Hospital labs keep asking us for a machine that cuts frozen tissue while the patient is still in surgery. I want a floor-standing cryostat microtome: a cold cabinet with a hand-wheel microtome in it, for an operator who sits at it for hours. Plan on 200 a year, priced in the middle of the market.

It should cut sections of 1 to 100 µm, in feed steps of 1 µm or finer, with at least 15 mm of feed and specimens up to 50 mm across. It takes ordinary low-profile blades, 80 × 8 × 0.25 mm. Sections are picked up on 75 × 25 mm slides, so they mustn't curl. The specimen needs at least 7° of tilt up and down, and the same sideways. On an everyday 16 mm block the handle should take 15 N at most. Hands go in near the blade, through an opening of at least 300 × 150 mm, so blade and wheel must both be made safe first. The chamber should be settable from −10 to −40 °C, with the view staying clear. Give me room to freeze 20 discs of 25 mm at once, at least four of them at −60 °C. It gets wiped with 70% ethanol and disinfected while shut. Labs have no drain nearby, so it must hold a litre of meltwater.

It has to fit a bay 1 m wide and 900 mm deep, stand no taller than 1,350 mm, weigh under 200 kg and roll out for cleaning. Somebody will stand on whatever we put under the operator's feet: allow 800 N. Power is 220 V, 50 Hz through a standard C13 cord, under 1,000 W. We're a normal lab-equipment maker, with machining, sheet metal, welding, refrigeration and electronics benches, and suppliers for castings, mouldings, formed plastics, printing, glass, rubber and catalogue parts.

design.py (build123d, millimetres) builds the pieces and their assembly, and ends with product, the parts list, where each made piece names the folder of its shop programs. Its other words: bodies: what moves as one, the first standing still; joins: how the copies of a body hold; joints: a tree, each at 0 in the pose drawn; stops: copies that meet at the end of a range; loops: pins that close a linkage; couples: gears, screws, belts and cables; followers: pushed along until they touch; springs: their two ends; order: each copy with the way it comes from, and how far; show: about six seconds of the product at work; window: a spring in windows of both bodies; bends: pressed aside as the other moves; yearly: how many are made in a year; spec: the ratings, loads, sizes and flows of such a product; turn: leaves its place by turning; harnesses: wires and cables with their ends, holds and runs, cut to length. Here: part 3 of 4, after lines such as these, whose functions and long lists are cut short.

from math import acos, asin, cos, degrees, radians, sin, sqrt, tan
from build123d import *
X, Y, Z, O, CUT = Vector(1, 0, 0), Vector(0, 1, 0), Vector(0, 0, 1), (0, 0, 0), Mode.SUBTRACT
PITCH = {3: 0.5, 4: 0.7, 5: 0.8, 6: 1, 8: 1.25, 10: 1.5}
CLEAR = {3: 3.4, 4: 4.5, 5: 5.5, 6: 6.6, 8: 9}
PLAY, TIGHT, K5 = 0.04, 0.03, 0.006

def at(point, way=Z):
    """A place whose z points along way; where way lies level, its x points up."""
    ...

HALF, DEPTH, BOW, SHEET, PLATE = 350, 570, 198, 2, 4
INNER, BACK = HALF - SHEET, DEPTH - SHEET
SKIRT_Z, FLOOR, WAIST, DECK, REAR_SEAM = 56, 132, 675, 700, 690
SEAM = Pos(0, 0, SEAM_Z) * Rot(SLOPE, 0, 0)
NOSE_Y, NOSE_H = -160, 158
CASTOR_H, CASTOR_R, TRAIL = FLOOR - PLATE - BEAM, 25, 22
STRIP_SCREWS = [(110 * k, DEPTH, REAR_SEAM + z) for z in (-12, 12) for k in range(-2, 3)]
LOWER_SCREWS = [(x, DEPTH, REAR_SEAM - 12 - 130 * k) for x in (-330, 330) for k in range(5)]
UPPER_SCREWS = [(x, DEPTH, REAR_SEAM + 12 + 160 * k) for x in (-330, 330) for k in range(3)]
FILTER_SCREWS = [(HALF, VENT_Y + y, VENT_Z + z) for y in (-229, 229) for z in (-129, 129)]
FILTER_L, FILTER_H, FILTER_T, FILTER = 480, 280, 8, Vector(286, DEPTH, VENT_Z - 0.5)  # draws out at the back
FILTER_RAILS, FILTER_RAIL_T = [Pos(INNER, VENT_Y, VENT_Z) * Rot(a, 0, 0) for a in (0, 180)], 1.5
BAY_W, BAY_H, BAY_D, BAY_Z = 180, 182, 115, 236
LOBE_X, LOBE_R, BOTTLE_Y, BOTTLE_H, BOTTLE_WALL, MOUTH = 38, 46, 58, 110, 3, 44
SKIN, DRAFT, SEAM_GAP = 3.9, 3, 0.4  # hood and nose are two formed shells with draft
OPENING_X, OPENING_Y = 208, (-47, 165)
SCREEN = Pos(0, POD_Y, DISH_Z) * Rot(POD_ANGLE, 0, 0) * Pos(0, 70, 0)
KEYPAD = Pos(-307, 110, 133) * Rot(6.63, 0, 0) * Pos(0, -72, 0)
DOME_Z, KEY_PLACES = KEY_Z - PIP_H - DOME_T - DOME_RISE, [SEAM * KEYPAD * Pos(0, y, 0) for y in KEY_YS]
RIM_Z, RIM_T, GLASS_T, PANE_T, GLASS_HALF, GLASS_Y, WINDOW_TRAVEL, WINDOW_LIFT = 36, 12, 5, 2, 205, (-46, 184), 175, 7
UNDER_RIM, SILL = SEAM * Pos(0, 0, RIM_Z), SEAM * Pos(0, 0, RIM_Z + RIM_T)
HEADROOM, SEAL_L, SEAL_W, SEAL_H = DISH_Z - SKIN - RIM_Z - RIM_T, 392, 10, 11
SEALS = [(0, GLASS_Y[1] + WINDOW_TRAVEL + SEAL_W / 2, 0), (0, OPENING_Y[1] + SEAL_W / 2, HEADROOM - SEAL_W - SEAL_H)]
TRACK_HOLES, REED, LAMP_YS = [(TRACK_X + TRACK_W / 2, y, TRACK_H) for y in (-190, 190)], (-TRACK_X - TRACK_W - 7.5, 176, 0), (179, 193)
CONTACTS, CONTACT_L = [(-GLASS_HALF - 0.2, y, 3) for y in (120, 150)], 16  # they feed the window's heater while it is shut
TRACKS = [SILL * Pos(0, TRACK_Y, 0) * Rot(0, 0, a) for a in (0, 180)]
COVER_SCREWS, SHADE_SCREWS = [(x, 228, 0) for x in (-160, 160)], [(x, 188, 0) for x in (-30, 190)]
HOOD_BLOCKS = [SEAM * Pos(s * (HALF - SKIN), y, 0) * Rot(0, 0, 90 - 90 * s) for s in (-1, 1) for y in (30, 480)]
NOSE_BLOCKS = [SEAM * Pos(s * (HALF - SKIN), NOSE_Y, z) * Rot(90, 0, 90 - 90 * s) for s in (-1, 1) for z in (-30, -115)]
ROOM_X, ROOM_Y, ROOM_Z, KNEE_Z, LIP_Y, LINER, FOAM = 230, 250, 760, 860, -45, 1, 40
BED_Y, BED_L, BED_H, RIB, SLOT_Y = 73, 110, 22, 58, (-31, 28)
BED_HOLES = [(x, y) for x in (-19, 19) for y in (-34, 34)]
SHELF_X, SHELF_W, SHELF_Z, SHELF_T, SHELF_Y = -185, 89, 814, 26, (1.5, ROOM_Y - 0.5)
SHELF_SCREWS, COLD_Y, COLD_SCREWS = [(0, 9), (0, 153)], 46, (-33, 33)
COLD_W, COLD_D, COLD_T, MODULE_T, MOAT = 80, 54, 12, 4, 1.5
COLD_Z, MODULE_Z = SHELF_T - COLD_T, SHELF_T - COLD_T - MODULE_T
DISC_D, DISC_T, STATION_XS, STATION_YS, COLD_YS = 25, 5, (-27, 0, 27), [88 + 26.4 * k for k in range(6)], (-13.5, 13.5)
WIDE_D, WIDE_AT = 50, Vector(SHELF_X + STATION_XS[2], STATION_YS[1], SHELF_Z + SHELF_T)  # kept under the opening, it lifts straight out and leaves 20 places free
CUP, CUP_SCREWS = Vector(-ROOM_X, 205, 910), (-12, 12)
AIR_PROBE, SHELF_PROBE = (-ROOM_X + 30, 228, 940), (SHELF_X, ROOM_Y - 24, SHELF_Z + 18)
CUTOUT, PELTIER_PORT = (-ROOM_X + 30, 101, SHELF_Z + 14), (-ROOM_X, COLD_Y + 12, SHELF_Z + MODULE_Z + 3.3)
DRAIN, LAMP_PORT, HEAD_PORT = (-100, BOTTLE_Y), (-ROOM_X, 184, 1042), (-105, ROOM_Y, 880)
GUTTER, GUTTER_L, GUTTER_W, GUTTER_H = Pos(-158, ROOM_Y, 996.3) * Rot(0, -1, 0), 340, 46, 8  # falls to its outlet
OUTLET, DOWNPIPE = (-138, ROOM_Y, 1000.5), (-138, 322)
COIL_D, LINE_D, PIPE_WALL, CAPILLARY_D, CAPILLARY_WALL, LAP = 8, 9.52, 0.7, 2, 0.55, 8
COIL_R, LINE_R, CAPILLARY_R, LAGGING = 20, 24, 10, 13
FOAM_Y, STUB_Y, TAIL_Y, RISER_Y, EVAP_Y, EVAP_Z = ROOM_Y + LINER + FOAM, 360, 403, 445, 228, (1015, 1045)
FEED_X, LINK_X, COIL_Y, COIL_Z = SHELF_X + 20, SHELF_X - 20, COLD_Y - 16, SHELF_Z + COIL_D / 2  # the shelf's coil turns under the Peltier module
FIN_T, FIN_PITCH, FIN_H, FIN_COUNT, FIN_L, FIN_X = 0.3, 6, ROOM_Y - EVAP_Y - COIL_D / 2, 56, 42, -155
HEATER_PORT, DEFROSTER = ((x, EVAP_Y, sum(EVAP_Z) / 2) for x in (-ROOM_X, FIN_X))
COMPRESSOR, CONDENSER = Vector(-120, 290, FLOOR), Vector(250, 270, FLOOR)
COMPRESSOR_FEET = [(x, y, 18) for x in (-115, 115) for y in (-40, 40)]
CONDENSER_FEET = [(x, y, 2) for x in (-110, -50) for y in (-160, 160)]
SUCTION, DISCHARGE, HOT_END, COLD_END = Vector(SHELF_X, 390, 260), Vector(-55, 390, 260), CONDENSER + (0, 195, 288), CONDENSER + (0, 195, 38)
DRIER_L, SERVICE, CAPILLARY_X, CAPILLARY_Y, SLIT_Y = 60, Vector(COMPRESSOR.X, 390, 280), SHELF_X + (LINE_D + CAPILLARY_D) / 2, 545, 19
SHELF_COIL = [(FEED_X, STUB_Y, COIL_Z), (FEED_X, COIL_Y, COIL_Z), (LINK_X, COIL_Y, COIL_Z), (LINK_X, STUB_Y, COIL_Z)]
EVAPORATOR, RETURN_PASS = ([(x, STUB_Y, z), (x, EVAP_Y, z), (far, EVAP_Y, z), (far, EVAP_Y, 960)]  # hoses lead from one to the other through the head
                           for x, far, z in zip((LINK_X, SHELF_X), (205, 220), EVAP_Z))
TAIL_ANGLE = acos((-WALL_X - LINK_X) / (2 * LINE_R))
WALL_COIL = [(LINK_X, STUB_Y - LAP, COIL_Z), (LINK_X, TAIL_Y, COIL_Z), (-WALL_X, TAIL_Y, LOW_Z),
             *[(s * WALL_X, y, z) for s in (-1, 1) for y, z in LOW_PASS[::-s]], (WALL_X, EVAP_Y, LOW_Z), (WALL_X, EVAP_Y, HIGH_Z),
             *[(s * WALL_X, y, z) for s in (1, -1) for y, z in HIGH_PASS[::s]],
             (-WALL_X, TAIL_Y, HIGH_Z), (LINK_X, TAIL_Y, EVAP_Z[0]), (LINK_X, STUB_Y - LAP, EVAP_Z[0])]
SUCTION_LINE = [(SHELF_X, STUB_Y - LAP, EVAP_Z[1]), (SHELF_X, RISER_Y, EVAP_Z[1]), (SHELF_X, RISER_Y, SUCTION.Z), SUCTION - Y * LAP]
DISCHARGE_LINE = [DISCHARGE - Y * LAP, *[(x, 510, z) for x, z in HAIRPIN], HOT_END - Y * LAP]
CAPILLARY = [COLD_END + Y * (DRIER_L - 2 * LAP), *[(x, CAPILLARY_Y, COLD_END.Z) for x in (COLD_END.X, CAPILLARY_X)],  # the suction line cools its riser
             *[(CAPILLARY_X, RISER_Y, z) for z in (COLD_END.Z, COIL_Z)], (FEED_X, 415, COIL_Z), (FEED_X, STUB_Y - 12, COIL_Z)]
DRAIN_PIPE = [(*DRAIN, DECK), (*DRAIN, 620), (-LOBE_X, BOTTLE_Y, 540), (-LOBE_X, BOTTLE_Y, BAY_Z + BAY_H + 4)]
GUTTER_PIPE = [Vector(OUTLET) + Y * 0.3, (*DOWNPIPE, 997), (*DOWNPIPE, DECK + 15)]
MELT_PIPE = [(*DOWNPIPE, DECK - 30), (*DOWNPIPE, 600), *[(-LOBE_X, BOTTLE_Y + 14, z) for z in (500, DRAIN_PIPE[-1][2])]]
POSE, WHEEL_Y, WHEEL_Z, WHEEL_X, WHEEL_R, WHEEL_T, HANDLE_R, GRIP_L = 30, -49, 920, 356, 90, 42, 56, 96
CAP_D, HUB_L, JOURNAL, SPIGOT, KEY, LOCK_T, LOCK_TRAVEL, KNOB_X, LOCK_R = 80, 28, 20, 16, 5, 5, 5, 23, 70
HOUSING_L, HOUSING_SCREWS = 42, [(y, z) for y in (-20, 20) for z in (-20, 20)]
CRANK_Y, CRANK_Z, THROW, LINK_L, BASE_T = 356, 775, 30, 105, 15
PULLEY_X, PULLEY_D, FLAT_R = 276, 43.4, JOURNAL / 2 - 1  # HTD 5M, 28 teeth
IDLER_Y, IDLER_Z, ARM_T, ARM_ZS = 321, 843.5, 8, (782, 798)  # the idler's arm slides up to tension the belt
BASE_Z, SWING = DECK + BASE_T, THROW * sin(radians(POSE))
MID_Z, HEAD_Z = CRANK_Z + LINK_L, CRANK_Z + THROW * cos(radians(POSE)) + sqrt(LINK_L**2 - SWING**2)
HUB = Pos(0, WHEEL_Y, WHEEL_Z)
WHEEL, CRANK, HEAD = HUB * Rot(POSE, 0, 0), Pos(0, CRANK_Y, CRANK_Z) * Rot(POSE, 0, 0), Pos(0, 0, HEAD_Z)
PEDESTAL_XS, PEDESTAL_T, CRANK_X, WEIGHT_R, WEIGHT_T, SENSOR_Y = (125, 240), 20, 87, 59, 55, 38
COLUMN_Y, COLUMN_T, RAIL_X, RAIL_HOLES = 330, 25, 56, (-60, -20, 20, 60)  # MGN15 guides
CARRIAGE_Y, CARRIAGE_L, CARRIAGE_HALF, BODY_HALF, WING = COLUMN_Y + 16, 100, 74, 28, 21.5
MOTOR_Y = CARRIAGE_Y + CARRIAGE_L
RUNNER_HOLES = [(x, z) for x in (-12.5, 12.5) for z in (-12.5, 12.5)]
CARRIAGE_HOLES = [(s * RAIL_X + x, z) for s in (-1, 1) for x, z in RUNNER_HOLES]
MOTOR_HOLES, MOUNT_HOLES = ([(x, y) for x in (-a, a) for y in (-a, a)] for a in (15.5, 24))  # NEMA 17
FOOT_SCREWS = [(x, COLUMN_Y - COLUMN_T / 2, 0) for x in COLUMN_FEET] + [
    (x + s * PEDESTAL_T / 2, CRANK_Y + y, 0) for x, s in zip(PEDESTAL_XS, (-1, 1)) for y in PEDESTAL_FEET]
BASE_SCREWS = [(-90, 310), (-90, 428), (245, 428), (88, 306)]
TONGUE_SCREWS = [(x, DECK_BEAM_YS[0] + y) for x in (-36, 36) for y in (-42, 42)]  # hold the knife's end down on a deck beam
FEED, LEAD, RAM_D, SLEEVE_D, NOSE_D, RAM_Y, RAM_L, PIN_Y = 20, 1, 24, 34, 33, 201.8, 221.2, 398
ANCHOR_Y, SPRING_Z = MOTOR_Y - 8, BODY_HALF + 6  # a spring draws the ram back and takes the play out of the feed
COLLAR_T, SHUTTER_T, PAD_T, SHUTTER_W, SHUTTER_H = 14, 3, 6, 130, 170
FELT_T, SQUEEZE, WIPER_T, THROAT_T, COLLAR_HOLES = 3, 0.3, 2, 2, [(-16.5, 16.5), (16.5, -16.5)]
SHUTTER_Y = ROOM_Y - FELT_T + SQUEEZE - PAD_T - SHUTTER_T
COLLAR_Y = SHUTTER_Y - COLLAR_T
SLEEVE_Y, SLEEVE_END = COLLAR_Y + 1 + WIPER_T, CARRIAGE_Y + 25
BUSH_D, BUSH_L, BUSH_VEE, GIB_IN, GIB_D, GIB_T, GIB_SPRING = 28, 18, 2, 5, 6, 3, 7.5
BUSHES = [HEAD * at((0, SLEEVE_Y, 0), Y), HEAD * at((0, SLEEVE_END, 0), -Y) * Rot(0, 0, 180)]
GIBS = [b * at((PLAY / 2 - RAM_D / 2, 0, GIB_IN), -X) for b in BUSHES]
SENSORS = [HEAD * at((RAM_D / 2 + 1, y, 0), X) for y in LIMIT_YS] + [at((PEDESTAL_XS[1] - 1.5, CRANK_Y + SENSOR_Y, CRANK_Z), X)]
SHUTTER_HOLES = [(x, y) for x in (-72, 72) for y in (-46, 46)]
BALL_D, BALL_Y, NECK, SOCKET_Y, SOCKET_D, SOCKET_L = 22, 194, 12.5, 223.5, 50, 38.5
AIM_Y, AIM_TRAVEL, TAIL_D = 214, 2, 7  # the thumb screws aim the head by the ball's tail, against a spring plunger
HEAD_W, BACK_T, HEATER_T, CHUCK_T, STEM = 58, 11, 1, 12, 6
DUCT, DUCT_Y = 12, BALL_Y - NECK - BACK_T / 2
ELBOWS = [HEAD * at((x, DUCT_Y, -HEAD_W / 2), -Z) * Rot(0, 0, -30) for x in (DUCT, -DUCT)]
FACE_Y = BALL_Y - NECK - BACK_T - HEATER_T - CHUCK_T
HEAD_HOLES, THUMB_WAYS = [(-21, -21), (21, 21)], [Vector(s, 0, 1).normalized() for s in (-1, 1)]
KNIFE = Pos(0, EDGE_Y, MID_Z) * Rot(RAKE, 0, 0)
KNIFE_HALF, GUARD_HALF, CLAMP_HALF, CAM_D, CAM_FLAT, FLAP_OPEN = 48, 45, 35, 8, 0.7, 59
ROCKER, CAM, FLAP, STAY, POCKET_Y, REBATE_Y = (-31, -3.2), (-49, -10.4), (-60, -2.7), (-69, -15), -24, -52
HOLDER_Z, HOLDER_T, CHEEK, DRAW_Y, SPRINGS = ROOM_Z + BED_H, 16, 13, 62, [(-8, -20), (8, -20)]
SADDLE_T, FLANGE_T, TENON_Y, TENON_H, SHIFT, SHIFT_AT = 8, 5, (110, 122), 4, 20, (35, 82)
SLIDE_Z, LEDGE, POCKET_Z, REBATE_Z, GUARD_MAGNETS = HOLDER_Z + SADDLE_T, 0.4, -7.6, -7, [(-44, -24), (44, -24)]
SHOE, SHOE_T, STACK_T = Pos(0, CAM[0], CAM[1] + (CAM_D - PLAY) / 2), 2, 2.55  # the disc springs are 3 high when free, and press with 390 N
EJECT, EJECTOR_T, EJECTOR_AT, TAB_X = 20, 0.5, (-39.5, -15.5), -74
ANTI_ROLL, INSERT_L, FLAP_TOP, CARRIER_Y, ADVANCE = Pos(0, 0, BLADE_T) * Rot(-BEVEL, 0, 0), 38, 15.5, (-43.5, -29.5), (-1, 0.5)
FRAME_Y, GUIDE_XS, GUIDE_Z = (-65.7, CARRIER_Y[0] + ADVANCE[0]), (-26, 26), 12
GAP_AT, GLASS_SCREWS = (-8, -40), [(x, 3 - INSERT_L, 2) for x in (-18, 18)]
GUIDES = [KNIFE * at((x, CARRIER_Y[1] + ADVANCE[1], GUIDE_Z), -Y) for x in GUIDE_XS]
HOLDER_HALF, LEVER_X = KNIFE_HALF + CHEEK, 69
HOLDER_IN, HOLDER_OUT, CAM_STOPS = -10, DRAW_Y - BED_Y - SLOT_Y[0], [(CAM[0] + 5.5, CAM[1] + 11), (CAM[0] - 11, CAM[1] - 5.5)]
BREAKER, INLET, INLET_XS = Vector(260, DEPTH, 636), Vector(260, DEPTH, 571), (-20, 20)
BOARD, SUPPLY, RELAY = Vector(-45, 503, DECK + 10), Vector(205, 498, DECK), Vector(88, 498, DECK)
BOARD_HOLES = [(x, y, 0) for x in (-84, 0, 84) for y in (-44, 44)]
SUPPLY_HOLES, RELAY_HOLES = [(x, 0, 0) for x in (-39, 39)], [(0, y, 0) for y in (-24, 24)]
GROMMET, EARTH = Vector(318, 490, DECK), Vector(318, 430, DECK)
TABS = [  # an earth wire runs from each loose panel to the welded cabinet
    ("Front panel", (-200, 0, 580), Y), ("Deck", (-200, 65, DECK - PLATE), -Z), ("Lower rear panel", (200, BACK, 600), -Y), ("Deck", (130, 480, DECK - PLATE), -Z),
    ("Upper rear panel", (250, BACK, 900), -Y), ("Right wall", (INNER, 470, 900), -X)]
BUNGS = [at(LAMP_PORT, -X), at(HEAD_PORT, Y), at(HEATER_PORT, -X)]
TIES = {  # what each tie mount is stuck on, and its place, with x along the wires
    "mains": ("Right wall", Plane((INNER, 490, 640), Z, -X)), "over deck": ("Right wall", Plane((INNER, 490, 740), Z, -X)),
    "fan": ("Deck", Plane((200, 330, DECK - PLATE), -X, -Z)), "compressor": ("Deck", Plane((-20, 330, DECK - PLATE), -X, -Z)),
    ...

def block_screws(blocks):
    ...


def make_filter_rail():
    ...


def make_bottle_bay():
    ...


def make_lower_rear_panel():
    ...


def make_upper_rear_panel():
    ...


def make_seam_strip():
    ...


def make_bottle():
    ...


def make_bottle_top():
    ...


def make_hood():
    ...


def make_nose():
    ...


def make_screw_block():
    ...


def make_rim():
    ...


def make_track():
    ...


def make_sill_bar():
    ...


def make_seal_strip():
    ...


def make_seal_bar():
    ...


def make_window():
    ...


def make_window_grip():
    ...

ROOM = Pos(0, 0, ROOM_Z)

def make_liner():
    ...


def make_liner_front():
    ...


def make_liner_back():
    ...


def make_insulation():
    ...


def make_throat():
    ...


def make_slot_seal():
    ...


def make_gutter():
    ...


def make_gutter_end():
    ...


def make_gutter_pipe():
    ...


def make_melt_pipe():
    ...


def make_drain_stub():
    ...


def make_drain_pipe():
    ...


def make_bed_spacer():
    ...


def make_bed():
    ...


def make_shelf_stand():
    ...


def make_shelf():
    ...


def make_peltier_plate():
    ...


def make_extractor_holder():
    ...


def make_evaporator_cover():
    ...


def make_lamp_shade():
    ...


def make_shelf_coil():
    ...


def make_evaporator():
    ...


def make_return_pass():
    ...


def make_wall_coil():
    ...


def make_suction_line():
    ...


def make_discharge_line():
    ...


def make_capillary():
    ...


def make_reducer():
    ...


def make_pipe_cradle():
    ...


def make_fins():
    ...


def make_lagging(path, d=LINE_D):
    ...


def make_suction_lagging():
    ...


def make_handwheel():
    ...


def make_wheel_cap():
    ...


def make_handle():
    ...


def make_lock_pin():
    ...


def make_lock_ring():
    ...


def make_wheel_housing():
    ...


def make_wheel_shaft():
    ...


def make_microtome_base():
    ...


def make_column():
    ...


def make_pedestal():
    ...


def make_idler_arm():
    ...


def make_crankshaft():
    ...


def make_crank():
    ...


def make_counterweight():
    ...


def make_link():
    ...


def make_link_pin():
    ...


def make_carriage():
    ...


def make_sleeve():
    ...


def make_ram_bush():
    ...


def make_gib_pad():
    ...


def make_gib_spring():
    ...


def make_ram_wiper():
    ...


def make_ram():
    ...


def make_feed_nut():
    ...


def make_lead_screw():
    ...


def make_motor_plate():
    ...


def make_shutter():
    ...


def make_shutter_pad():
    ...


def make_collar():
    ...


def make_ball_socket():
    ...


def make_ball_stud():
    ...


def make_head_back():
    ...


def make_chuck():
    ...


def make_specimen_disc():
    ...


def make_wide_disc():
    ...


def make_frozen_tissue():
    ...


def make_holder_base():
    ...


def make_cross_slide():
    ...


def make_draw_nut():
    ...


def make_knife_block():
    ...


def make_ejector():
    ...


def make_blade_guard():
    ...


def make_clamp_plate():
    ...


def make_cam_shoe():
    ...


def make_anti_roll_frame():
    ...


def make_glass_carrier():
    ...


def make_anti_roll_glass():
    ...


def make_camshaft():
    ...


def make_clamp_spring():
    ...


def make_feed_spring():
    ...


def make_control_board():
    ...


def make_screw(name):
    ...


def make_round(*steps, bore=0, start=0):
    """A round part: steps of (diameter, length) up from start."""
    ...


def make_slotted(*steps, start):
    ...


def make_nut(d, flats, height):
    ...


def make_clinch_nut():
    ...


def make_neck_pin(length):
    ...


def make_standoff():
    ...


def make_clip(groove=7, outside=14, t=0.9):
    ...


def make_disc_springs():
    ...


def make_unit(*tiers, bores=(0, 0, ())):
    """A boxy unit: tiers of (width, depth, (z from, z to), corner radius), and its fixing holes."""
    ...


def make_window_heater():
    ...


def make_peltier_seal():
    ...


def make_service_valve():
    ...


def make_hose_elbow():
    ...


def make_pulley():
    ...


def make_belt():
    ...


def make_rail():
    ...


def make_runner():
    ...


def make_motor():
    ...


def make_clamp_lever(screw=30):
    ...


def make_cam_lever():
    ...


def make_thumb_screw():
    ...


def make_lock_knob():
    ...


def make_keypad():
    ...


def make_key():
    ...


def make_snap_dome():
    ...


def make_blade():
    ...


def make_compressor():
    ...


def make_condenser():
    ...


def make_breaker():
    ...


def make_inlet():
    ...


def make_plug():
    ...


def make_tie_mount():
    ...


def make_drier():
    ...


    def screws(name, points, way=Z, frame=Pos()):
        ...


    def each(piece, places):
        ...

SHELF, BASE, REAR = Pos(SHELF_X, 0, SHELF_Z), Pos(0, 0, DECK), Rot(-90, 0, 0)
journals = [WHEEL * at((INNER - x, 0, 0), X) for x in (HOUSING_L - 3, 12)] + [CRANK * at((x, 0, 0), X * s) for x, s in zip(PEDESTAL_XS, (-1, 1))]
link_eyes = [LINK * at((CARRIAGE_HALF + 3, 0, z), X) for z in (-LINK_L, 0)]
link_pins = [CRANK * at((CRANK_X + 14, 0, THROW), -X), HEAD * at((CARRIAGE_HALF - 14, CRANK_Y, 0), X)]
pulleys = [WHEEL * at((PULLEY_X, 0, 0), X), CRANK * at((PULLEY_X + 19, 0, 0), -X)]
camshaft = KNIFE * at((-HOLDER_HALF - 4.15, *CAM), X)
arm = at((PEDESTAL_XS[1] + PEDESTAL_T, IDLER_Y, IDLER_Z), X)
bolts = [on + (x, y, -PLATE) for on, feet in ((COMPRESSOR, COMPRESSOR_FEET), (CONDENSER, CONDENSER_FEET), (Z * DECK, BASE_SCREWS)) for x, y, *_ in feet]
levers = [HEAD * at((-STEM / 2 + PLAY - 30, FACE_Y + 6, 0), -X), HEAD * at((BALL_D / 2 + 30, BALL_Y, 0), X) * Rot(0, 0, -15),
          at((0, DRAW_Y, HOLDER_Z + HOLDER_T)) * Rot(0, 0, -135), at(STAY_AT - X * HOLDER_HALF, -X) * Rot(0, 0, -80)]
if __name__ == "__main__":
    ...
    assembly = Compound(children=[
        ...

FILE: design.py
        Pos(0, 0, BAY_Z) * make_bottle_bay(),  # Bottle bay-1
        Pos(0, BOTTLE_Y, BAY_Z) * make_bottle(),  # Bottle-1
        Pos(0, BOTTLE_Y, BAY_Z + BOTTLE_H) * make_bottle_top(),  # Bottle top-1
        Pos(0, DEPTH, 0) * make_lower_rear_panel(),  # Lower rear panel-1
        Pos(0, DEPTH, 0) * make_upper_rear_panel(),  # Upper rear panel-1
        Pos(0, BACK, REAR_SEAM) * make_seam_strip(),  # Seam strip-1
        *screws("Lower screw", LOWER_SCREWS, Y),  # Lower screw
        *screws("Upper screw", UPPER_SCREWS, Y),  # Upper screw
        *screws("Strip screw", STRIP_SCREWS, Y),  # Strip screw
        *each(make_filter_rail(), FILTER_RAILS),  # Filter rail
        *each(make_clinch_nut(), [at((INNER - FILTER_RAIL_T, y, z), -X) for _, y, z in FILTER_SCREWS]),  # Filter nut
        at(FILTER, Y) * make_unit((FILTER_H, FILTER_T, (-FILTER_L, 0), 2), (FILTER_H + 10, 16, (0, 2), 2), (60, 3, (2, 17))),  # Dust filter-1
        *screws("Filter screw", FILTER_SCREWS, X),  # Filter screw

        SEAM * make_hood(),  # Hood-1
        SEAM * Pos(0, NOSE_Y, 0) * Rot(90, 0, 0) * make_nose(),  # Nose-1
        *each(make_screw_block(), HOOD_BLOCKS + NOSE_BLOCKS),  # Screw block
        *each(make_screw("Hood screw"), block_screws(HOOD_BLOCKS)),  # Hood screw
        *each(make_screw("Nose screw"), block_screws(NOSE_BLOCKS)),  # Nose screw
        SEAM * SCREEN * make_unit((235, 143, (-SKIN - 12, -SKIN), 2)),  # Touchscreen-1
        SEAM * KEYPAD * make_keypad(),  # Keypad-1
        *each(make_key(), KEY_PLACES),  # Key
        *each(make_snap_dome(), [k * Pos(0, 0, DOME_Z) for k in KEY_PLACES]),  # Snap dome
        SILL * make_rim(),  # Rim-1
        *each(make_track(), TRACKS),  # Track
        *each(make_screw("Track screw"), [t * Pos(h) for t in TRACKS for h in TRACK_HOLES]),  # Track screw
        *each(make_seal_strip(), [SILL * Pos(p) for p in SEALS]),  # Seal strip
        SILL * Pos(SEALS[1]) * Pos(0, 0, SEAL_H) * make_seal_bar(),  # Seal bar-1
        SILL * Pos(0, GLASS_Y[0] - SEAL_W / 2, 0) * make_sill_bar(),  # Sill bar-1
        *each(make_window(), [SILL * Pos(0, 0, z) for z in (0, GLASS_T - PANE_T)]),  # Window
        SILL * make_window_heater(),  # Window heater-1
        *each(make_round((3, CONTACT_L)), [SILL * at(c, -X) for c in CONTACTS]),  # Window contact
        SILL * Pos(0, OPENING_Y[0] + 3, GLASS_T) * make_window_grip(),  # Window grip-1
        SILL * Pos(4 - GLASS_HALF, REED[1], GLASS_T) * make_unit((5, 12, (0, 5))),  # Window magnet-1
        SILL * Pos(REED) * make_unit((14, 28, (0, 6))),  # Reed switch-1
        UNDER_RIM * make_evaporator_cover(),  # Evaporator cover-1
        UNDER_RIM * make_lamp_shade(),  # Lamp shade-1
        *screws("Rim screw", COVER_SCREWS + SHADE_SCREWS, Z, SILL),  # Rim screw
        *each(make_clinch_nut(), [UNDER_RIM * at((x, y, -1.5), -Z) for x, y, _ in COVER_SCREWS + SHADE_SCREWS]),  # Rim nut
        UNDER_RIM * Pos(70, LAMP_YS[0], -1.5) * make_unit((180, 12, (-10, 0))),  # Lamp-1
        UNDER_RIM * Pos(70, LAMP_YS[1], -1.5) * make_unit((180, 12, (-10, 0))),  # UV lamp-1

        ROOM * make_liner(),  # Liner-1
        ROOM * make_liner_front(),  # Liner front-1
        ROOM * make_liner_back(),  # Liner back-1
        ROOM * make_insulation(),  # Insulation-1
        at((0, ROOM_Y + LINER, MID_Z), Y) * make_throat(),  # Throat-1
        at((0, ROOM_Y, MID_Z), -Y) * make_slot_seal(),  # Slot seal-1
        *each(make_drain_stub(), [Pos(*DRAIN, ROOM_Z), Pos(*DOWNPIPE, DECK + 30)]),  # Drain stub
        Pos(*DRAIN, ROOM_Z) * make_round((10, 8), (18, 2), (8, 10), start=-8),  # Drain plug-1
        Pos(DRAIN_PIPE[0]) * make_drain_pipe(),  # Drain pipe-1
        GUTTER * make_gutter(),  # Gutter-1
        *each(make_gutter_end(), [GUTTER * Pos(x, 0, 0) for x in (-LINER, GUTTER_L)]),  # Gutter end
        Pos(GUTTER_PIPE[0]) * make_gutter_pipe(),  # Gutter pipe-1
        Pos(MELT_PIPE[0]) * make_melt_pipe(),  # Melt pipe-1
        Pos(0, BED_Y, BASE_Z) * make_bed_spacer(),  # Bed spacer-1
        Pos(0, BED_Y, ROOM_Z) * make_bed(),  # Bed-1
        *screws("Bed screw", BED_HOLES, Z, Pos(0, BED_Y, HOLDER_Z - 6)),  # Bed screw
        SHELF * make_shelf_stand(),  # Shelf stand-1
        SHELF * make_shelf(),  # Shelf-1
        *each(make_clinch_nut(), [SHELF * at((x, y, -LINER), -Z) for x, y in SHELF_SCREWS]),  # Shelf nut
        *screws("Shelf screw", SHELF_SCREWS, Z, SHELF * Pos(0, 0, SHELF_T)),  # Shelf screw
        SHELF * Pos(0, COLD_Y, MODULE_Z) * make_unit((40, 40, (0, MODULE_T))),  # Peltier module-1
        SHELF * Pos(0, COLD_Y, COLD_Z) * make_peltier_plate(),  # Peltier plate-1
        SHELF * Pos(0, COLD_Y, COLD_Z) * make_peltier_seal(),  # Peltier seal-1
        at(CUTOUT, -X) * make_round((6, 75)),  # Thermal cutout-1
        *screws("Peltier screw", [(x, COLD_Y, SHELF_T) for x in COLD_SCREWS], Z, SHELF),  # Peltier screw
        Pos(CUP) * make_extractor_holder(),  # Extractor holder-1
        *screws("Holder screw", [CUP + (-LINER, y, 0) for y in CUP_SCREWS], -X),  # Holder screw
        *each(make_round((6, 75)), [at(AIR_PROBE, -X), at(SHELF_PROBE, Y)]),  # Probe
        *each(make_round((14, 4 + LINER), (18, 3), bore=3, start=-4), BUNGS),  # Cable bung

        Pos(COMPRESSOR) * make_compressor(),  # Compressor-1
        *screws("Compressor screw", COMPRESSOR_FEET, Z, Pos(COMPRESSOR)),  # Compressor screw
        Pos(CONDENSER) * make_condenser(),  # Condenser-1
        *screws("Condenser screw", CONDENSER_FEET, Z, Pos(CONDENSER)),  # Condenser screw
        *each(make_nut(6, 10, 7), [at(bolt, -Z) for bolt in bolts]),  # Lock nut
        Pos(DISCHARGE_LINE[0]) * make_discharge_line(),  # Discharge line-1
        at(COLD_END - Y * LAP, Y) * make_drier(),  # Drier-1
        *each(make_pipe_cradle(), [at((COLD_END.X, COLD_END.Y + 32, FLOOR), Y), at((35, CAPILLARY_Y - SLIT_Y, FLOOR), X)]),  # Pipe cradle
        at(SERVICE - Y * LAP, Y) * make_service_valve(),  # Service valve-1
        Pos(CAPILLARY[0]) * make_capillary(),  # Capillary-1
        at(Vector(SHELF_COIL[0]) - Y * LAP, Y) * make_reducer(),  # Reducer-1
        Pos(SHELF_COIL[0]) * make_shelf_coil(),  # Shelf coil-1
        Pos(WALL_COIL[0]) * make_wall_coil(),  # Wall coil-1
        Pos(EVAPORATOR[0]) * make_evaporator(),  # Evaporator-1
        Pos(RETURN_PASS[0]) * make_return_pass(),  # Return pass-1
        at(DEFROSTER, X) * make_round((COIL_D, 330)),  # Defrost heater-1
        *each(make_fins(), [Pos(FIN_X, y, EVAP_Z[0] - 4) * Rot(90, 0, 0) for y in (ROOM_Y, EVAP_Y - COIL_D / 2)]),  # Fins
        Pos(SUCTION_LINE[0]) * make_suction_line(),  # Suction line-1
        Pos() * make_suction_lagging(),  # Suction lagging-1
        Pos(FEED_X, FOAM_Y, COIL_Z) * make_lagging([Y * FOAM_Y, Y * TAIL_Y], COIL_D),  # Feed lagging-1
        *each(make_lagging([(0, FOAM_Y), (0, TAIL_Y), (2 * LINE_R, TAIL_Y), (2 * LINE_R, FOAM_Y)]),
              [Pos(LINK_X, FOAM_Y, z) * Rot(0, s * degrees(TAIL_ANGLE), 0) for z, s in ((COIL_Z, -1), (EVAP_Z[0], 1))]),  # Tail lagging

        HUB * at((INNER - HOUSING_L, 0, 0), X) * make_wheel_housing(),  # Wheel housing-1
        HUB * at((HALF, 0, 0), X) * make_lock_ring(),  # Lock ring-1
        *screws("Ring screw", [(HALF + LOCK_T, y, z) for y, z in HOUSING_SCREWS], X, HUB),  # Ring screw
        pulleys[0] * make_wheel_shaft(),  # Wheel shaft-1
        *each(make_round((27, 12), bore=JOURNAL), journals),  # Shaft bearing inner
        *each(make_round((42, 12), bore=27.1), journals),  # Shaft bearing outer
        WHEEL * Pos(WHEEL_X + 13, 0, SPIGOT / 2 - 3) * make_unit((20, KEY, (0, KEY), 2.4)),  # Parallel key-1
        WHEEL * at((WHEEL_X, 0, 0), X) * make_handwheel(),  # Handwheel-1
        WHEEL * at((WHEEL_X + HUB_L, 0, 0), X) * make_round((22, 2), bore=CLEAR[6]),  # Wheel washer-1
        *screws("Wheel screw", [(WHEEL_X + HUB_L + 2, 0, 0)], X, WHEEL),  # Wheel screw
        WHEEL * at((WHEEL_X + WHEEL_T - 3, 0, 0), X) * Rot(0, 0, -135) * make_wheel_cap(),  # Wheel cap-1
        WHEEL * at((WHEEL_X + WHEEL_T + 0.5, 0, HANDLE_R), X) * make_handle(),  # Handle-1
        WHEEL * at((WHEEL_X + WHEEL_T, 0, HANDLE_R), X) * make_round((8, 13), (10, 90), (16, 7), start=-13),  # Handle screw-1
        WHEEL * at((WHEEL_X, 0, LOCK_R), X) * make_lock_pin(),  # Lock pin-1
        WHEEL * at((WHEEL_X + 10, 0, LOCK_R), X) * Torus(4.5, 0.75),  # Friction ring-1
        WHEEL * Pos(WHEEL_X + KNOB_X, 0, LOCK_R - 4) * make_lock_knob(),  # Lock knob-1
        *each(make_pulley(), pulleys),  # Pulley
        *each(make_screw("Pulley screw"), [p * at((FLAT_R + 8, 0, 24), X) for p in pulleys]),  # Pulley screw
        Pos(PULLEY_X + 2, 0, 0) * make_belt(),  # Belt-1
        arm * make_idler_arm(),  # Idler arm-1
        *screws("Arm screw", [(z - IDLER_Z, 0, ARM_T) for z in ARM_ZS], Z, arm),  # Arm screw
        arm * make_round((8, ARM_T), (14, 8.9), (10, 17.2), (14, 2)),  # Idler stud-1
        at((PULLEY_X + 1, IDLER_Y, IDLER_Z), X) * make_round((PULLEY_D, 17), bore=10.1),  # Idler-1

        BASE * make_microtome_base(),  # Microtome base-1
        *screws("Base screw", BASE_SCREWS, Z, Pos(0, 0, BASE_Z)),  # Base screw
        *screws("Tongue screw", TONGUE_SCREWS, -Z, Pos(0, 0, DECK - PLATE)),  # Tongue screw
        *screws("Foot screw", FOOT_SCREWS, -Z, BASE),  # Foot screw
        Pos(0, COLUMN_Y, BASE_Z) * make_column(),  # Column-1
        *each(make_pedestal(), [at((x, CRANK_Y, CRANK_Z), X * s) for x, s in zip(PEDESTAL_XS, (-1, 1))]),  # Pedestal
        CRANK * at((CRANK_X, 0, 0), X) * make_crankshaft(),  # Crankshaft-1
        CRANK * at((CRANK_X, 0, 0), X) * make_crank(),  # Crank-1
        CRANK * at((CRANK_X + 8, -15, 0), Y) * make_round((5, 30)),  # Crank dowel-1
        *each(make_counterweight(), [CRANK * at((PEDESTAL_XS[1] - 3 - k * WEIGHT_T, 0, 0), X) for k in (1, 2)]),  # Counterweight
        *screws("Weight screw", [(PEDESTAL_XS[1] - 3 - k * WEIGHT_T, 0, 20.5) for k in (0.5, 1.5)], Z, CRANK),  # Weight screw
        *each(make_link_pin(), link_pins),  # Link pin
        *each(make_clip(), [p * Pos(0, 0, 24) for p in link_pins]),  # Link clip
        link_eyes[1] * make_link(),  # Link-1
        *each(make_round((12.5, 7), bore=8), link_eyes),  # Link bearing inner
        *each(make_round((22, 7), bore=12.6), link_eyes),  # Link bearing outer
        *each(make_rail(), [at((x, COLUMN_Y, MID_Z), Y) for x in (-RAIL_X, RAIL_X)]),  # Rail
        *screws("Rail screw", [(x, COLUMN_Y + 5.5, MID_Z + z) for x in (-RAIL_X, RAIL_X) for z in RAIL_HOLES], Y),  # Rail screw
        *each(make_runner(), [HEAD * at((x, COLUMN_Y, 0), Y) for x in (-RAIL_X, RAIL_X)]),  # Runner
        HEAD * Pos(0, CARRIAGE_Y, 0) * make_carriage(),  # Carriage-1
        *screws("Carriage screw", [(x, CARRIAGE_Y + WING, z) for x, z in CARRIAGE_HOLES], Y, HEAD),  # Carriage screw
        *each(make_round((8, 30)), SENSORS),  # Sensor
        *each(make_nut(8, 13, 4), [s * Pos(0, 0, x - s.position.X) for s, x in zip(SENSORS, (BODY_HALF, BODY_HALF, PEDESTAL_XS[1] + PEDESTAL_T))]),  # Sensor nut

        HEAD * at((0, SLEEVE_Y, 0), Y) * make_sleeve(),  # Sleeve-1
        *each(make_ram_bush(), BUSHES),  # Ram bush

        *each(make_gib_pad(), GIBS),  # Gib pad
        *each(make_gib_spring(), [g * Pos(0, 0, GIB_T) for g in GIBS]),  # Gib spring
        *each(make_screw("Gib screw"), [g * Pos(0, 0, GIB_T + GIB_SPRING + 8) for g in GIBS]),  # Gib screw
        HEAD * at((0, SLEEVE_Y, 0), -Y) * make_ram_wiper(),  # Ram wiper-1
        HEAD * at((0, RAM_Y, 0), Y) * make_ram(),  # Ram-1
        HEAD * Pos(0, PIN_Y, SPRING_Z) * make_neck_pin(32),  # Guide pin-1
        HEAD * Pos(0, ANCHOR_Y, SPRING_Z) * make_neck_pin(20),  # Anchor pin-1
        HEAD * at((0, PIN_Y + 4, SPRING_Z), Y) * make_feed_spring(),  # Feed spring-1
        HEAD * at((0, RAM_Y + RAM_L, 0), -Y) * make_feed_nut(),  # Feed nut-1
        HEAD * at((0, MOTOR_Y - 1, 0), -Y) * make_lead_screw(),  # Lead screw-1
        HEAD * at((0, MOTOR_Y - 1, 0), Y) * make_round((12, 2), bore=5),  # Thrust ring-1
        HEAD * at((0, MOTOR_Y + 1, 0), Y) * make_round((12, 2), bore=5.2),  # Thrust seat-1
        *screws("Coupling screw", [(0, MOTOR_Y - 7, 7.5)], Z, HEAD),  # Coupling screw
        HEAD * at((0, MOTOR_Y, 0), Y) * make_motor_plate(),  # Motor plate-1
        HEAD * at((0, MOTOR_Y + 5, 0), Y) * make_motor(),  # Motor-1
        HEAD * at((0, MOTOR_Y + 5, 0), Y) * make_round((5, 48), start=-18),  # Motor shaft-1
        *screws("Motor screw", [(x, MOTOR_Y, z) for x, z in MOTOR_HOLES], -Y, HEAD),  # Motor screw
        *screws("Mount screw", [(x, MOTOR_Y + 5, z) for x, z in MOUNT_HOLES], Y, HEAD),  # Mount screw
        HEAD * at((0, COLLAR_Y, 0), Y) * make_collar(),  # Collar-1
        *screws("Collar screw", [(0, SLEEVE_Y + GIB_IN, NOSE_D / 2 + 10)], Z, HEAD),  # Collar screw
        HEAD * at((0, SHUTTER_Y, 0), Y) * make_shutter(),  # Shutter-1
        *screws("Flange screw", [(x, SHUTTER_Y + SHUTTER_T, z) for z, x in COLLAR_HOLES], Y, HEAD),  # Flange screw
        HEAD * at((0, SHUTTER_Y + SHUTTER_T, 0), Y) * make_shutter_pad(),  # Shutter pad-1
        *screws("Shutter screw", [(x, SHUTTER_Y, z) for z, x in SHUTTER_HOLES], -Y, HEAD),  # Shutter screw
        HEAD * at((0, SOCKET_Y, 0), -Y) * make_ball_socket(),  # Ball socket-1
        *screws("Socket screw", [((RAM_D - PLAY) / 2 + 12, AIM_Y, 0)], X, HEAD),  # Socket screw
        *each(make_thumb_screw(), [HEAD * at(Y * AIM_Y + w * TAIL_D / 2, w) for w in THUMB_WAYS]),  # Thumb screw
        HEAD * at((0, AIM_Y, -8), -Z) * make_round((10, 35), bore=4.1),  # Plunger-1
        HEAD * at((0, AIM_Y, -TAIL_D / 2), -Z) * make_round((4, 20)),  # Plunger pin-1
        HEAD * at((0, BALL_Y, 0), -Y) * make_ball_stud(),  # Ball stud-1
        HEAD * at((0, BALL_Y - NECK, 0), -Y) * make_head_back(),  # Head back-1
        *each(make_hose_elbow(), ELBOWS),  # Hose elbow
        *screws("Duct plug", [(-HEAD_W / 2, DUCT_Y, DUCT)], -X, HEAD),  # Duct plug
        HEAD * at((0, BALL_Y - NECK - BACK_T, 0), -Y) * make_unit((HEAD_W, HEAD_W, (0, HEATER_T), 8), bores=(CLEAR[4], HEATER_T, HEAD_HOLES)),  # Head heater-1
        *screws("Ball screw", [(0, BALL_Y - NECK - BACK_T, 0)], -Y, HEAD),  # Ball screw
        *screws("Head screw", [(-x, BALL_Y - NECK, z) for z, x in HEAD_HOLES], Y, HEAD),  # Head screw
        HEAD * at((0, FACE_Y + CHUCK_T, 0), -Y) * make_chuck(),  # Chuck-1
        HEAD * at((0, FACE_Y + 9, 0), -Y) * make_specimen_disc(),  # Specimen disc-1
        HEAD * at((0, FACE_Y - DISC_T, 0), -Y) * make_frozen_tissue(),  # Frozen tissue-1
        Pos(WIDE_AT - Z * 9) * make_wide_disc(),  # Wide disc-1
        *each(make_clamp_lever(), levers),  # Clamp lever

        Pos(0, 0, HOLDER_Z) * make_holder_base(),  # Holder base-1
        Pos(0, 0, SLIDE_Z) * make_cross_slide(),  # Cross slide-1
        Pos(*SHIFT_AT, SLIDE_Z + FLANGE_T) * Rot(0, 0, -70) * make_clamp_lever(16),  # Shift lever-1
        Pos(0, DRAW_Y, ROOM_Z + 0.3) * make_draw_nut(),  # Draw nut-1
        KNIFE * make_knife_block(),  # Knife block-1
        KNIFE * make_blade(),  # Blade-1
        KNIFE * make_ejector(),  # Ejector-1
        KNIFE * Pos(*EJECTOR_AT) * make_slotted((3, 4.5), (4, 0.6), (7, 1.8), start=-4.5),  # Ejector screw-1
        KNIFE * make_blade_guard(),  # Blade guard-1
        *each(make_round((6, 3)), [KNIFE * Pos(x, y, LEDGE - 3) for x, y in GUARD_MAGNETS]),  # Guard magnet
        KNIFE * make_clamp_plate(),  # Clamp plate-1
        KNIFE * SHOE * make_cam_shoe(),  # Cam shoe-1
        KNIFE * SHOE * Pos(0, 0, SHOE_T) * make_disc_springs(),  # Disc springs-1
        KNIFE * SHOE * Pos(0, 0, SHOE_T + 8.8) * make_clip(3.2, 7, 0.6),  # Shoe clip-1
        *each(make_clamp_spring(), [KNIFE * Pos(x, y, -4.4) for x, y in SPRINGS] + GUIDES),  # Clamp spring
        *each(make_round((3, 20)), [KNIFE * at((s * KNIFE_HALF, *FLAP), X * -s) for s in (-1, 1)]),  # Hinge pin
        *each(make_slotted((2.8, 6), (4, 12), start=-18), [KNIFE * at((s * KNIFE_HALF, *ROCKER), X * s) for s in (-1, 1)]),  # Pivot screw
        *each(make_round((6, 24)), [KNIFE * at((KNIFE_HALF + 1, *stop), X) for stop in CAM_STOPS]),  # Stop pin
        camshaft * make_camshaft(),  # Camshaft-1
        *each(make_clip(), [camshaft * Pos(0, 0, z) for z in (3.15, 4.25 + 2 * HOLDER_HALF)]),  # Cam clip
        KNIFE * Pos(LEVER_X, CAM[0], CAM[1] - CAM_D / 2) * make_cam_lever(),  # Cam lever-1
        KNIFE * make_anti_roll_frame(),  # Anti roll frame-1
        *each(make_round((5, 1), (3, 25), start=-1), GUIDES),  # Carrier pin
        KNIFE * make_glass_carrier(),  # Glass carrier-1
        KNIFE * at((0, CARRIER_Y[0], GUIDE_Z), -Y) * make_round((3, 25), (8, 4)),  # Advance screw-1
        KNIFE * ANTI_ROLL * make_anti_roll_glass(),  # Anti roll glass-1
        *each(make_round((3, 8), (8, 4)), [KNIFE * ANTI_ROLL * Pos(p) for p in GLASS_SCREWS]),  # Glass screw
        KNIFE * Pos(*GAP_AT, 4) * make_round((3, 12), (10, 5)),  # Gap screw-1
        KNIFE * Pos(14, -48, 4.3) * make_round((6, 3)),  # Flap magnet-1

        Pos(BOARD) * make_control_board(),  # Control board-1
        *each(make_standoff(), [Pos(BOARD + h) for h in BOARD_HOLES]),  # Standoff
        *screws("Board screw", BOARD_HOLES, Z, Pos(BOARD + Z * 1.6)),  # Board screw
        Pos(SUPPLY) * make_unit((159, 97, (0, 30)), bores=(3, 5, SUPPLY_HOLES)),  # Power supply-1
        *screws("Supply screw", SUPPLY_HOLES, -Z, Pos(SUPPLY - Z * PLATE)),  # Supply screw
        Pos(RELAY) * make_unit((45, 58, (0, 3)), (45, 38, (3, 24)), bores=(CLEAR[4], 3, RELAY_HOLES)),  # Relay-1
        *screws("Relay screw", RELAY_HOLES, Z, Pos(RELAY + Z * 3)),  # Relay screw
        Pos(GROMMET) * make_round((34, 2), (30, PLATE), (34, 2), bore=22, start=-PLATE - 2),  # Grommet-1
        *screws("Earth stud", [EARTH - Z * PLATE], -Z),  # Earth stud
        Pos(EARTH) * make_round((8, 0.5), bore=4.3),  # Earth washer-1
        *each(make_nut(4, 7, 5), [Pos(EARTH + Z * z) for z in (0.5, 8.1)]),  # Earth nut
        *each(make_unit((8, 8, (0, 0.8)), (6.3, 0.8, (0.8, 10))), [at(p, way) for _, p, way in TABS]),  # Earth tab
        *each(make_tie_mount(), [place.location for _, place in TIES.values()]),  # Tie mount
        Pos(BREAKER) * REAR * make_breaker(),  # Breaker-1
        Pos(INLET) * REAR * make_inlet(),  # Inlet-1
        *screws("Inlet screw", [INLET + (x, 3, 0) for x in INLET_XS], Y),  # Inlet screw
        *each(make_nut(3, 5.5, 4), [at(INLET + (x, -SHEET, 0), -Y) for x in INLET_XS]),  # Inlet nut
        Pos(INLET) * REAR * make_plug(),  # Plug-1
    ])

STEEL, SHEET_STEEL, INOX, TURNED_INOX, ALU, POM = "mild steel S235", "steel DC01", "stainless steel 304", "stainless steel 303", "aluminium 6061-T6", "acetal (POM)"
MADE = [  # material, finish, pieces
    (STEEL, "white paint", "Base plate, Castor beam, Deck beam, Front post, Rear post, Deck"),
    (SHEET_STEEL, "white paint", "Skirt, Footrest bow, Left wall, Right wall, Apron, Air baffle, Front panel, Bottle bay, Lower rear panel, Upper rear panel"),
    (STEEL, "zinc steel", "Castor spacer, Seam strip, Microtome base, Counterweight, Crank, Idler arm"), ("galvanised steel DX51D", "zinc steel", "Filter rail"),
    ("steel C45", "blackened steel", "Wheel shaft, Crankshaft, Link pin"),
    (INOX, "stainless steel", "Liner, Liner front, Liner back, Drain stub, Drain pipe, Shelf stand, Evaporator cover, Lamp shade, Lock ring, Clamp spring, "
                              "Gib spring, Gutter, Gutter end, Gutter pipe, Melt pipe"),
    ("spring steel", "steel", "Feed spring"), ("stainless spring steel 301", "stainless steel", "Ejector"), ("stainless steel 430", "stainless steel", "Blade guard"),
    (TURNED_INOX, "stainless steel", "Lock pin, Sleeve, Ram, Lead screw, Ball stud, Draw nut"),
    ("stainless steel 420", "stainless steel", "Knife block, Clamp plate, Camshaft"), ("phosphor bronze", "bronze", "Ram bush, Cam shoe"),
    (ALU, "aluminium", "Bed, Shelf, Extractor holder, Wheel housing, Column, Pedestal, Link, Carriage, Motor plate, Shutter, Collar, Ball socket, "
                       "Chuck, Specimen disc, Wide disc, Holder base, Cross slide, Anti roll frame, Glass carrier"),
    (ALU, "#1848b8 paint", "Peltier plate, Head back"), (ALU, "white paint", "Handwheel"),
    ("copper", "copper", "Shelf coil, Evaporator, Return pass, Fins, Wall coil, Suction line, Discharge line, Capillary, Reducer"),
    ("FR4", "green plastic", "Control board"),
    ("ABS V0", "white plastic", "Hood, Nose"), ("ABS", "white plastic", "Screw block, Seal bar, Rim, Wheel cap"), ("ABS", "black plastic", "Track, Sill bar, Window grip"),
    (POM, "black plastic", "Handle"), ("phenolic laminate", "brown plastic", "Bed spacer, Shutter pad"), ("foam", "#e8dcae plastic", "Insulation"),
    ("rubber EPDM", "black rubber", "Mat, Pipe cradle"), ("foam", "light grey plastic", "Seal strip"), ("soda-lime glass", "clear", "Window, Anti roll glass"),
    ("HDPE", "white plastic", "Bottle"), ("PA12", "#6cbcc2 plastic", "Bottle top"), ("PA12", "white plastic", "Throat"),
    ("PTFE", "white plastic", "Gib pad"), ("felt", "light grey plastic", "Slot seal, Ram wiper"),
]


def thread(d, start, end, male=False, pitch=None):
    return {"male": male, "d": d, "pitch": pitch or PITCH[d], "from": list(start), "to": list(end)}


def threads(d, points, start, end, male=False):
    return [thread(d, (*p[:2], start), (*p[:2], end), male) for p in points]


def unit(name, finish, grams, threads=(), **more):
    return {"bought": name, "finish": finish, "grams": grams, "threads": list(threads), **more}


CASTOR, GUIDE, STEPPER, KEYS = "braked swivel castor 50 mm, stem M12, 80 kg", "linear guide MGN15H x 150", "stepper motor NEMA 17 24 V 1 A", "membrane keypad 5 keys 5 V, 3 N"
THRUST, IDLER = "thrust ball bearing 5 x 12 x 4", "toothed idler HTD 5M 28 teeth, on ball bearings and stud M8 with locking patch"
PLUNGER = "stainless spring plunger M10 x 35, stroke 8, 12 to 22 N, with locking patch"
UNITS = {
    "Castor stem": unit(CASTOR, "zinc steel", 130, [thread(12, (0, 0, CASTOR_H), (0, 0, CASTOR_H + 80), True, 1.75)]),
    "Castor fork": unit(CASTOR, "zinc steel", 170), "Castor wheel": unit(CASTOR, "light grey plastic", 55),
    "Leveller": unit("levelling foot 40, stem M12 x 100 with locking patch, 300 kg", "zinc steel", 130, [thread(12, (0, 0, 20), (0, 0, 110), True, 1.75)]),
    "Leveller nut": unit("coupling nut DIN 6334 M12 x 36", "steel", 55, [thread(12, O, (0, 0, 36), False, 1.75)], material=STEEL),
    "Dust filter": unit("framed mesh air filter 480 x 280 x 8 with pull tab", "grey plastic", 250),
    "Window heater": unit("transparent self-limiting heating film 410 x 230, 24 V 24 W, with edge contacts", "clear", 105),
    "Window contact": unit("spring contact pin 3 x 16, stroke 2, 3 A", "brass", 1, material="brass C360"),
    "Defrost heater": unit("defrost heater rod 8 x 330, 24 V 60 W with thermostat and thermal fuse", "stainless steel", 70),
    "Head heater": unit("foam-backed foil heater 58 x 58 x 1, 24 V 15 W with NTC 10k and thermal fuse", "grey plastic", 6),
    "Thermal cutout": unit("bimetal thermal cut-out probe 6 x 75, opens at 40 C, 24 V 5 A", "stainless steel", 12),
    "Peltier seal": unit("silicone sealant, 5 ml", "light grey plastic", 5, material="silicone"),
    "Drain plug": unit("silicone drain plug 10", "light grey plastic", 2, material="silicone"),
    "Service valve": unit("Schrader access valve 1/4 SAE with cap, for 8 tube", "brass", 20, material="copper"),
    "Hose elbow": unit("adjustable hose elbow M6 for 6 x 4 refrigerant hose, with seal", "chrome", 7, threads(6, [O], 0, -6, True)),
    "Idler": unit(IDLER, "aluminium", 70), "Idler stud": unit(IDLER, "steel", 30, threads(8, [O], 0, ARM_T, True)),
    "Plunger": unit(PLUNGER, "stainless steel", 13, threads(10, [O], 0, 35, True)), "Plunger pin": unit(PLUNGER, "stainless steel", 2),
    "Disc springs": unit("stainless disc springs DIN 2093 A 8, stack of three nested pairs, free length 3, 390 N at 2.55", "stainless steel", 1),
    "Pivot screw": unit("slotted pivot screw M4 x 12 with dog 2.8 x 6 and locking patch", "stainless steel", 1, threads(4, [O], 0, -12, True)),
    "Ejector screw": unit("shoulder screw DIN 923 M3 x 0.6 with locking patch", "stainless steel", 1, threads(3, [O], 0, -4.5, True)),
    "Carrier pin": unit("headed pin ISO 2341 A 3 x 25, h8", "stainless steel", 1.5),
    "Advance screw": unit("knurled thumb screw M3 x 25 with nylon patch", "stainless steel", 3, threads(3, [O], 0, 25, True)),
    "Glass screw": unit("nylon knurled thumb screw M3 x 8", "white plastic", 0.3, threads(3, [O], 0, 8, True), material="PA6"),
    "Shift lever": unit("adjustable clamp lever with stainless screw M5 x 16", "black plastic", 26, threads(5, [O], 0, -16, True), material=TURNED_INOX),
    "Touchscreen": unit("serial touch display 10.1 inch 24 V 5 W", "#3aa4cf plastic", 450),
    "Keypad": unit(KEYS, "dark grey plastic", 20), "Key": unit(KEYS, "light grey plastic", 0.5),
    "Snap dome": unit("stainless snap dome 12 x 0.07, rise 0.4, 3 N", "stainless steel", 0.05, material="stainless spring steel 301", flexible=True),
    "Reed switch": unit("reed switch 28 x 14 x 6, 24 V 0.5 A", "black plastic", 5), "Window magnet": unit("bar magnet 12 x 5 x 5, poles at its ends", "chrome", 2),
    "Lamp": unit("LED light bar 24 V 3 W", "white plastic", 30), "UV lamp": unit("UV-C LED bar 24 V 3 W", "white plastic", 30),
    "Peltier module": unit("Peltier module 40 x 40 x 4, 24 V 48 W", "white plastic", 25),
    "Probe": unit("NTC temperature probe 10k, 6 x 75", "stainless steel", 12),
    "Compressor": unit("hermetic compressor R404A 220 V 450 W with thermal protector and rubber mounts", "black paint", 13000, material="copper"),
    "Condenser": unit("finned condenser with guarded fan 220 V 35 W", "dark grey paint", 4500, material="copper"),
    **{f"{name} lagging": unit(f"self-adhesive insulating foam tape, {metres} m", "black rubber", 10 * metres, material="foam") for name, metres in (("Suction", 4), ("Feed", 0.5), ("Tail", 1))},
    "Drier": unit("filter drier 19 x 60", "copper", 40, material="copper"),
    "Parallel key": unit("parallel key DIN 6885 5 x 5 x 20", "steel", 4), "Wheel washer": unit("washer ISO 7094 M6", "zinc steel", 5),
    "Handle screw": unit("shoulder screw ISO 7379 10 x 90 with locking patch", "blackened steel", 70, threads(8, [O], 0, -13, True)),
    "Lock knob": unit("star knob 23 with stud M5 x 12 and locking patch", "#9c1420 plastic", 12, threads(5, [O], 0, 10, True)),
    "Cam lever": unit("stainless lever arm M5 x 42 with ball knob 14 and locking patch", "black plastic", 9, threads(5, [O], 0, 10, True)),
    "Pulley": unit("timing pulley HTD 5M 28 teeth, bore 20", "aluminium", 80, [thread(5, (10, 0, 24), (17, 0, 24))]),
    "Belt": unit("timing belt HTD 1025-5M-15", "black rubber", 60, material="rubber"),
    "Rail": unit(GUIDE, "steel", 160), "Runner": unit(GUIDE, "steel", 90, threads(3, RUNNER_HOLES, 16, 12)),
    "Sensor": unit("inductive proximity sensor M8 x 1 x 30, 24 V", "stainless steel", 12, [thread(8, O, (0, 0, 30), True, 1)]),
    "Sensor nut": unit("thin nut ISO 8675 M8 x 1", "zinc steel", 3, [thread(8, O, (0, 0, 4), False, 1)]),
    "Motor": unit(STEPPER, "blackened steel", 270, threads(3, MOTOR_HOLES, 0, 4.5)), "Motor shaft": unit(STEPPER, "steel", 10),
    "Thrust ring": unit(THRUST, "steel", 1), "Thrust seat": unit(THRUST, "steel", 1),
    "Guide pin": unit("grooved pin with neck DIN 1469 8 x 32", "steel", 12), "Anchor pin": unit("grooved pin with neck DIN 1469 8 x 20", "steel", 7),
    "Hinge pin": unit("centre-grooved pin ISO 8742 3 x 20", "stainless steel", 1), "Stop pin": unit("half-length grooved pin ISO 8745 6 x 24", "stainless steel", 5),
    "Crank dowel": unit("grooved pin ISO 8740 5 x 30", "steel", 5),
    **{name: {"bought": size, "finish": "stainless steel"} for name, size in (("Rim nut", "CLINCH M3"), ("Shelf nut", "CLINCH M3"), ("Cam clip", "DIN6799 7"), ("Shoe clip", "DIN6799 3.2"))},
    "Thumb screw": unit("knurled thumb screw M5 x 25 with oval point and nylon patch", "stainless steel", 12, threads(5, [O], 0, 25, True)),
    "Gap screw": unit("knurled thumb screw M3 x 12 with nylon patch", "stainless steel", 3, threads(3, [O], 0, 12, True)),
    "Clamp lever": unit("adjustable clamp lever with brass-tipped stainless screw M5 x 30", "black plastic", 28, threads(5, [O], 0, -30, True), material=TURNED_INOX),
    "Blade": unit("low-profile microtome blade 80 x 8 x 0.25", "stainless steel", 1.2),
    "Frozen tissue": unit("frozen tissue block 16 x 16 x 8 in embedding medium, cutting force 8 N", "#e8c8c0 plastic", 2, prop=True),
    "Power supply": unit("enclosed power supply 220 V to 24 V 200 W", "aluminium", 480, threads(3, SUPPLY_HOLES, 0, 5)),
    "Relay": unit("solid-state relay 220 V 25 A with cover", "black plastic", 110),
    "Breaker": unit("two-pole circuit breaker switch 220 V 10 A in snap-in bezel", "#2a58b0 plastic", 200),
    "Inlet": unit("mains inlet IEC C14 250 V 10 A", "black plastic", 15), "Plug": unit("angled mains plug IEC C13", "black plastic", 40),
    "Standoff": unit("hex standoff M3 x 10, male-female", "brass", 2, threads(3, [O], -10, -16, True) + threads(3, [O], 0, -7)),
    "Tie mount": unit("self-adhesive cable tie mount 19 x 19", "white plastic", 1, material="ABS"),
    "Earth washer": unit("toothed lock washer DIN 6798 M4", "zinc steel", 0.2), "Earth tab": unit("weld-on earth tab 6.3 x 0.8", "steel", 1, material=SHEET_STEEL),
    "Grommet": unit("rubber grommet 30 x 4", "black rubber", 5, material="rubber"), "Cable bung": unit("silicone cable bung 14, bore 3", "white plastic", 2, material="silicone"),
}


def named(text):
    """'Rim, Track 2, Key 3-5' stands for Rim-1, Track-2, Key-3, Key-4 and Key-5."""
    copies = []
    for item in text.split(", "):
        piece, _, span = item.rpartition(" ") if item[-1].isdigit() else (item, "", "1")
        ends = [int(n) for n in span.split("-")]
        copies += [item] if item[0] == "@" else [f"{piece}-{n}" for n in range(ends[0], ends[-1] + 1)]
    return copies


def join(how, *pairs):
    """Joins each of the second copies to the first, or pair by pair where there are several first ones."""
    return [[named(a)[k % len(named(a))], copy, how] for a, b in pairs for k, copy in enumerate(named(b))]


def put(text, *moves, **more):
    way = {"path": [list(m) for m in moves]} if len(moves) > 1 else {"from": list(moves[0].normalized()), "travel": moves[0].length} if moves else {}
    return {"put": named(text), **way, **more}


def group(name, *steps):
    return {"group": name, "steps": list(steps)}


def point(frame, *p):
    return (frame * Pos(*p)).position


def joint(name, kind, on, where, axis, span=None, **more):
    return {"name": name, "type": kind, "on": on, "moves": name, "at": list(where), "axis": list(axis), **({"range": span} if span else {}), **more}


def end(on, by, where, out, row=None, **more):
    return {"on": named(on)[0], "by": by, "at": list(where), "out": list(out), **({"row": list(row)} if row else {}), **more}


def harness(name, ends, runs, wires, **more):
    """Runs are held at the tie mounts that they name."""
    used = [stop for run in runs for stop in run["via"] if isinstance(stop, str)]
    holds = {tie: {"tie": f"Tie mount-{n}", "at": list(place.origin + place.z_dir * 8.5), "along": list(place.x_dir)}
             for n, (tie, (_, place)) in enumerate(TIES.items(), 1) if tie in used}
    return {"name": name, "after": "@rear", "ends": ends, "holds": holds | more, "runs": runs, "wires": wires}  # leads are threaded as their parts go in, and connected here


def run(*via, cover="sleeve"):
    return {"via": [stop if isinstance(stop, (str, int)) else list(stop) for stop in via], **({"cover": cover} if cover else {})}
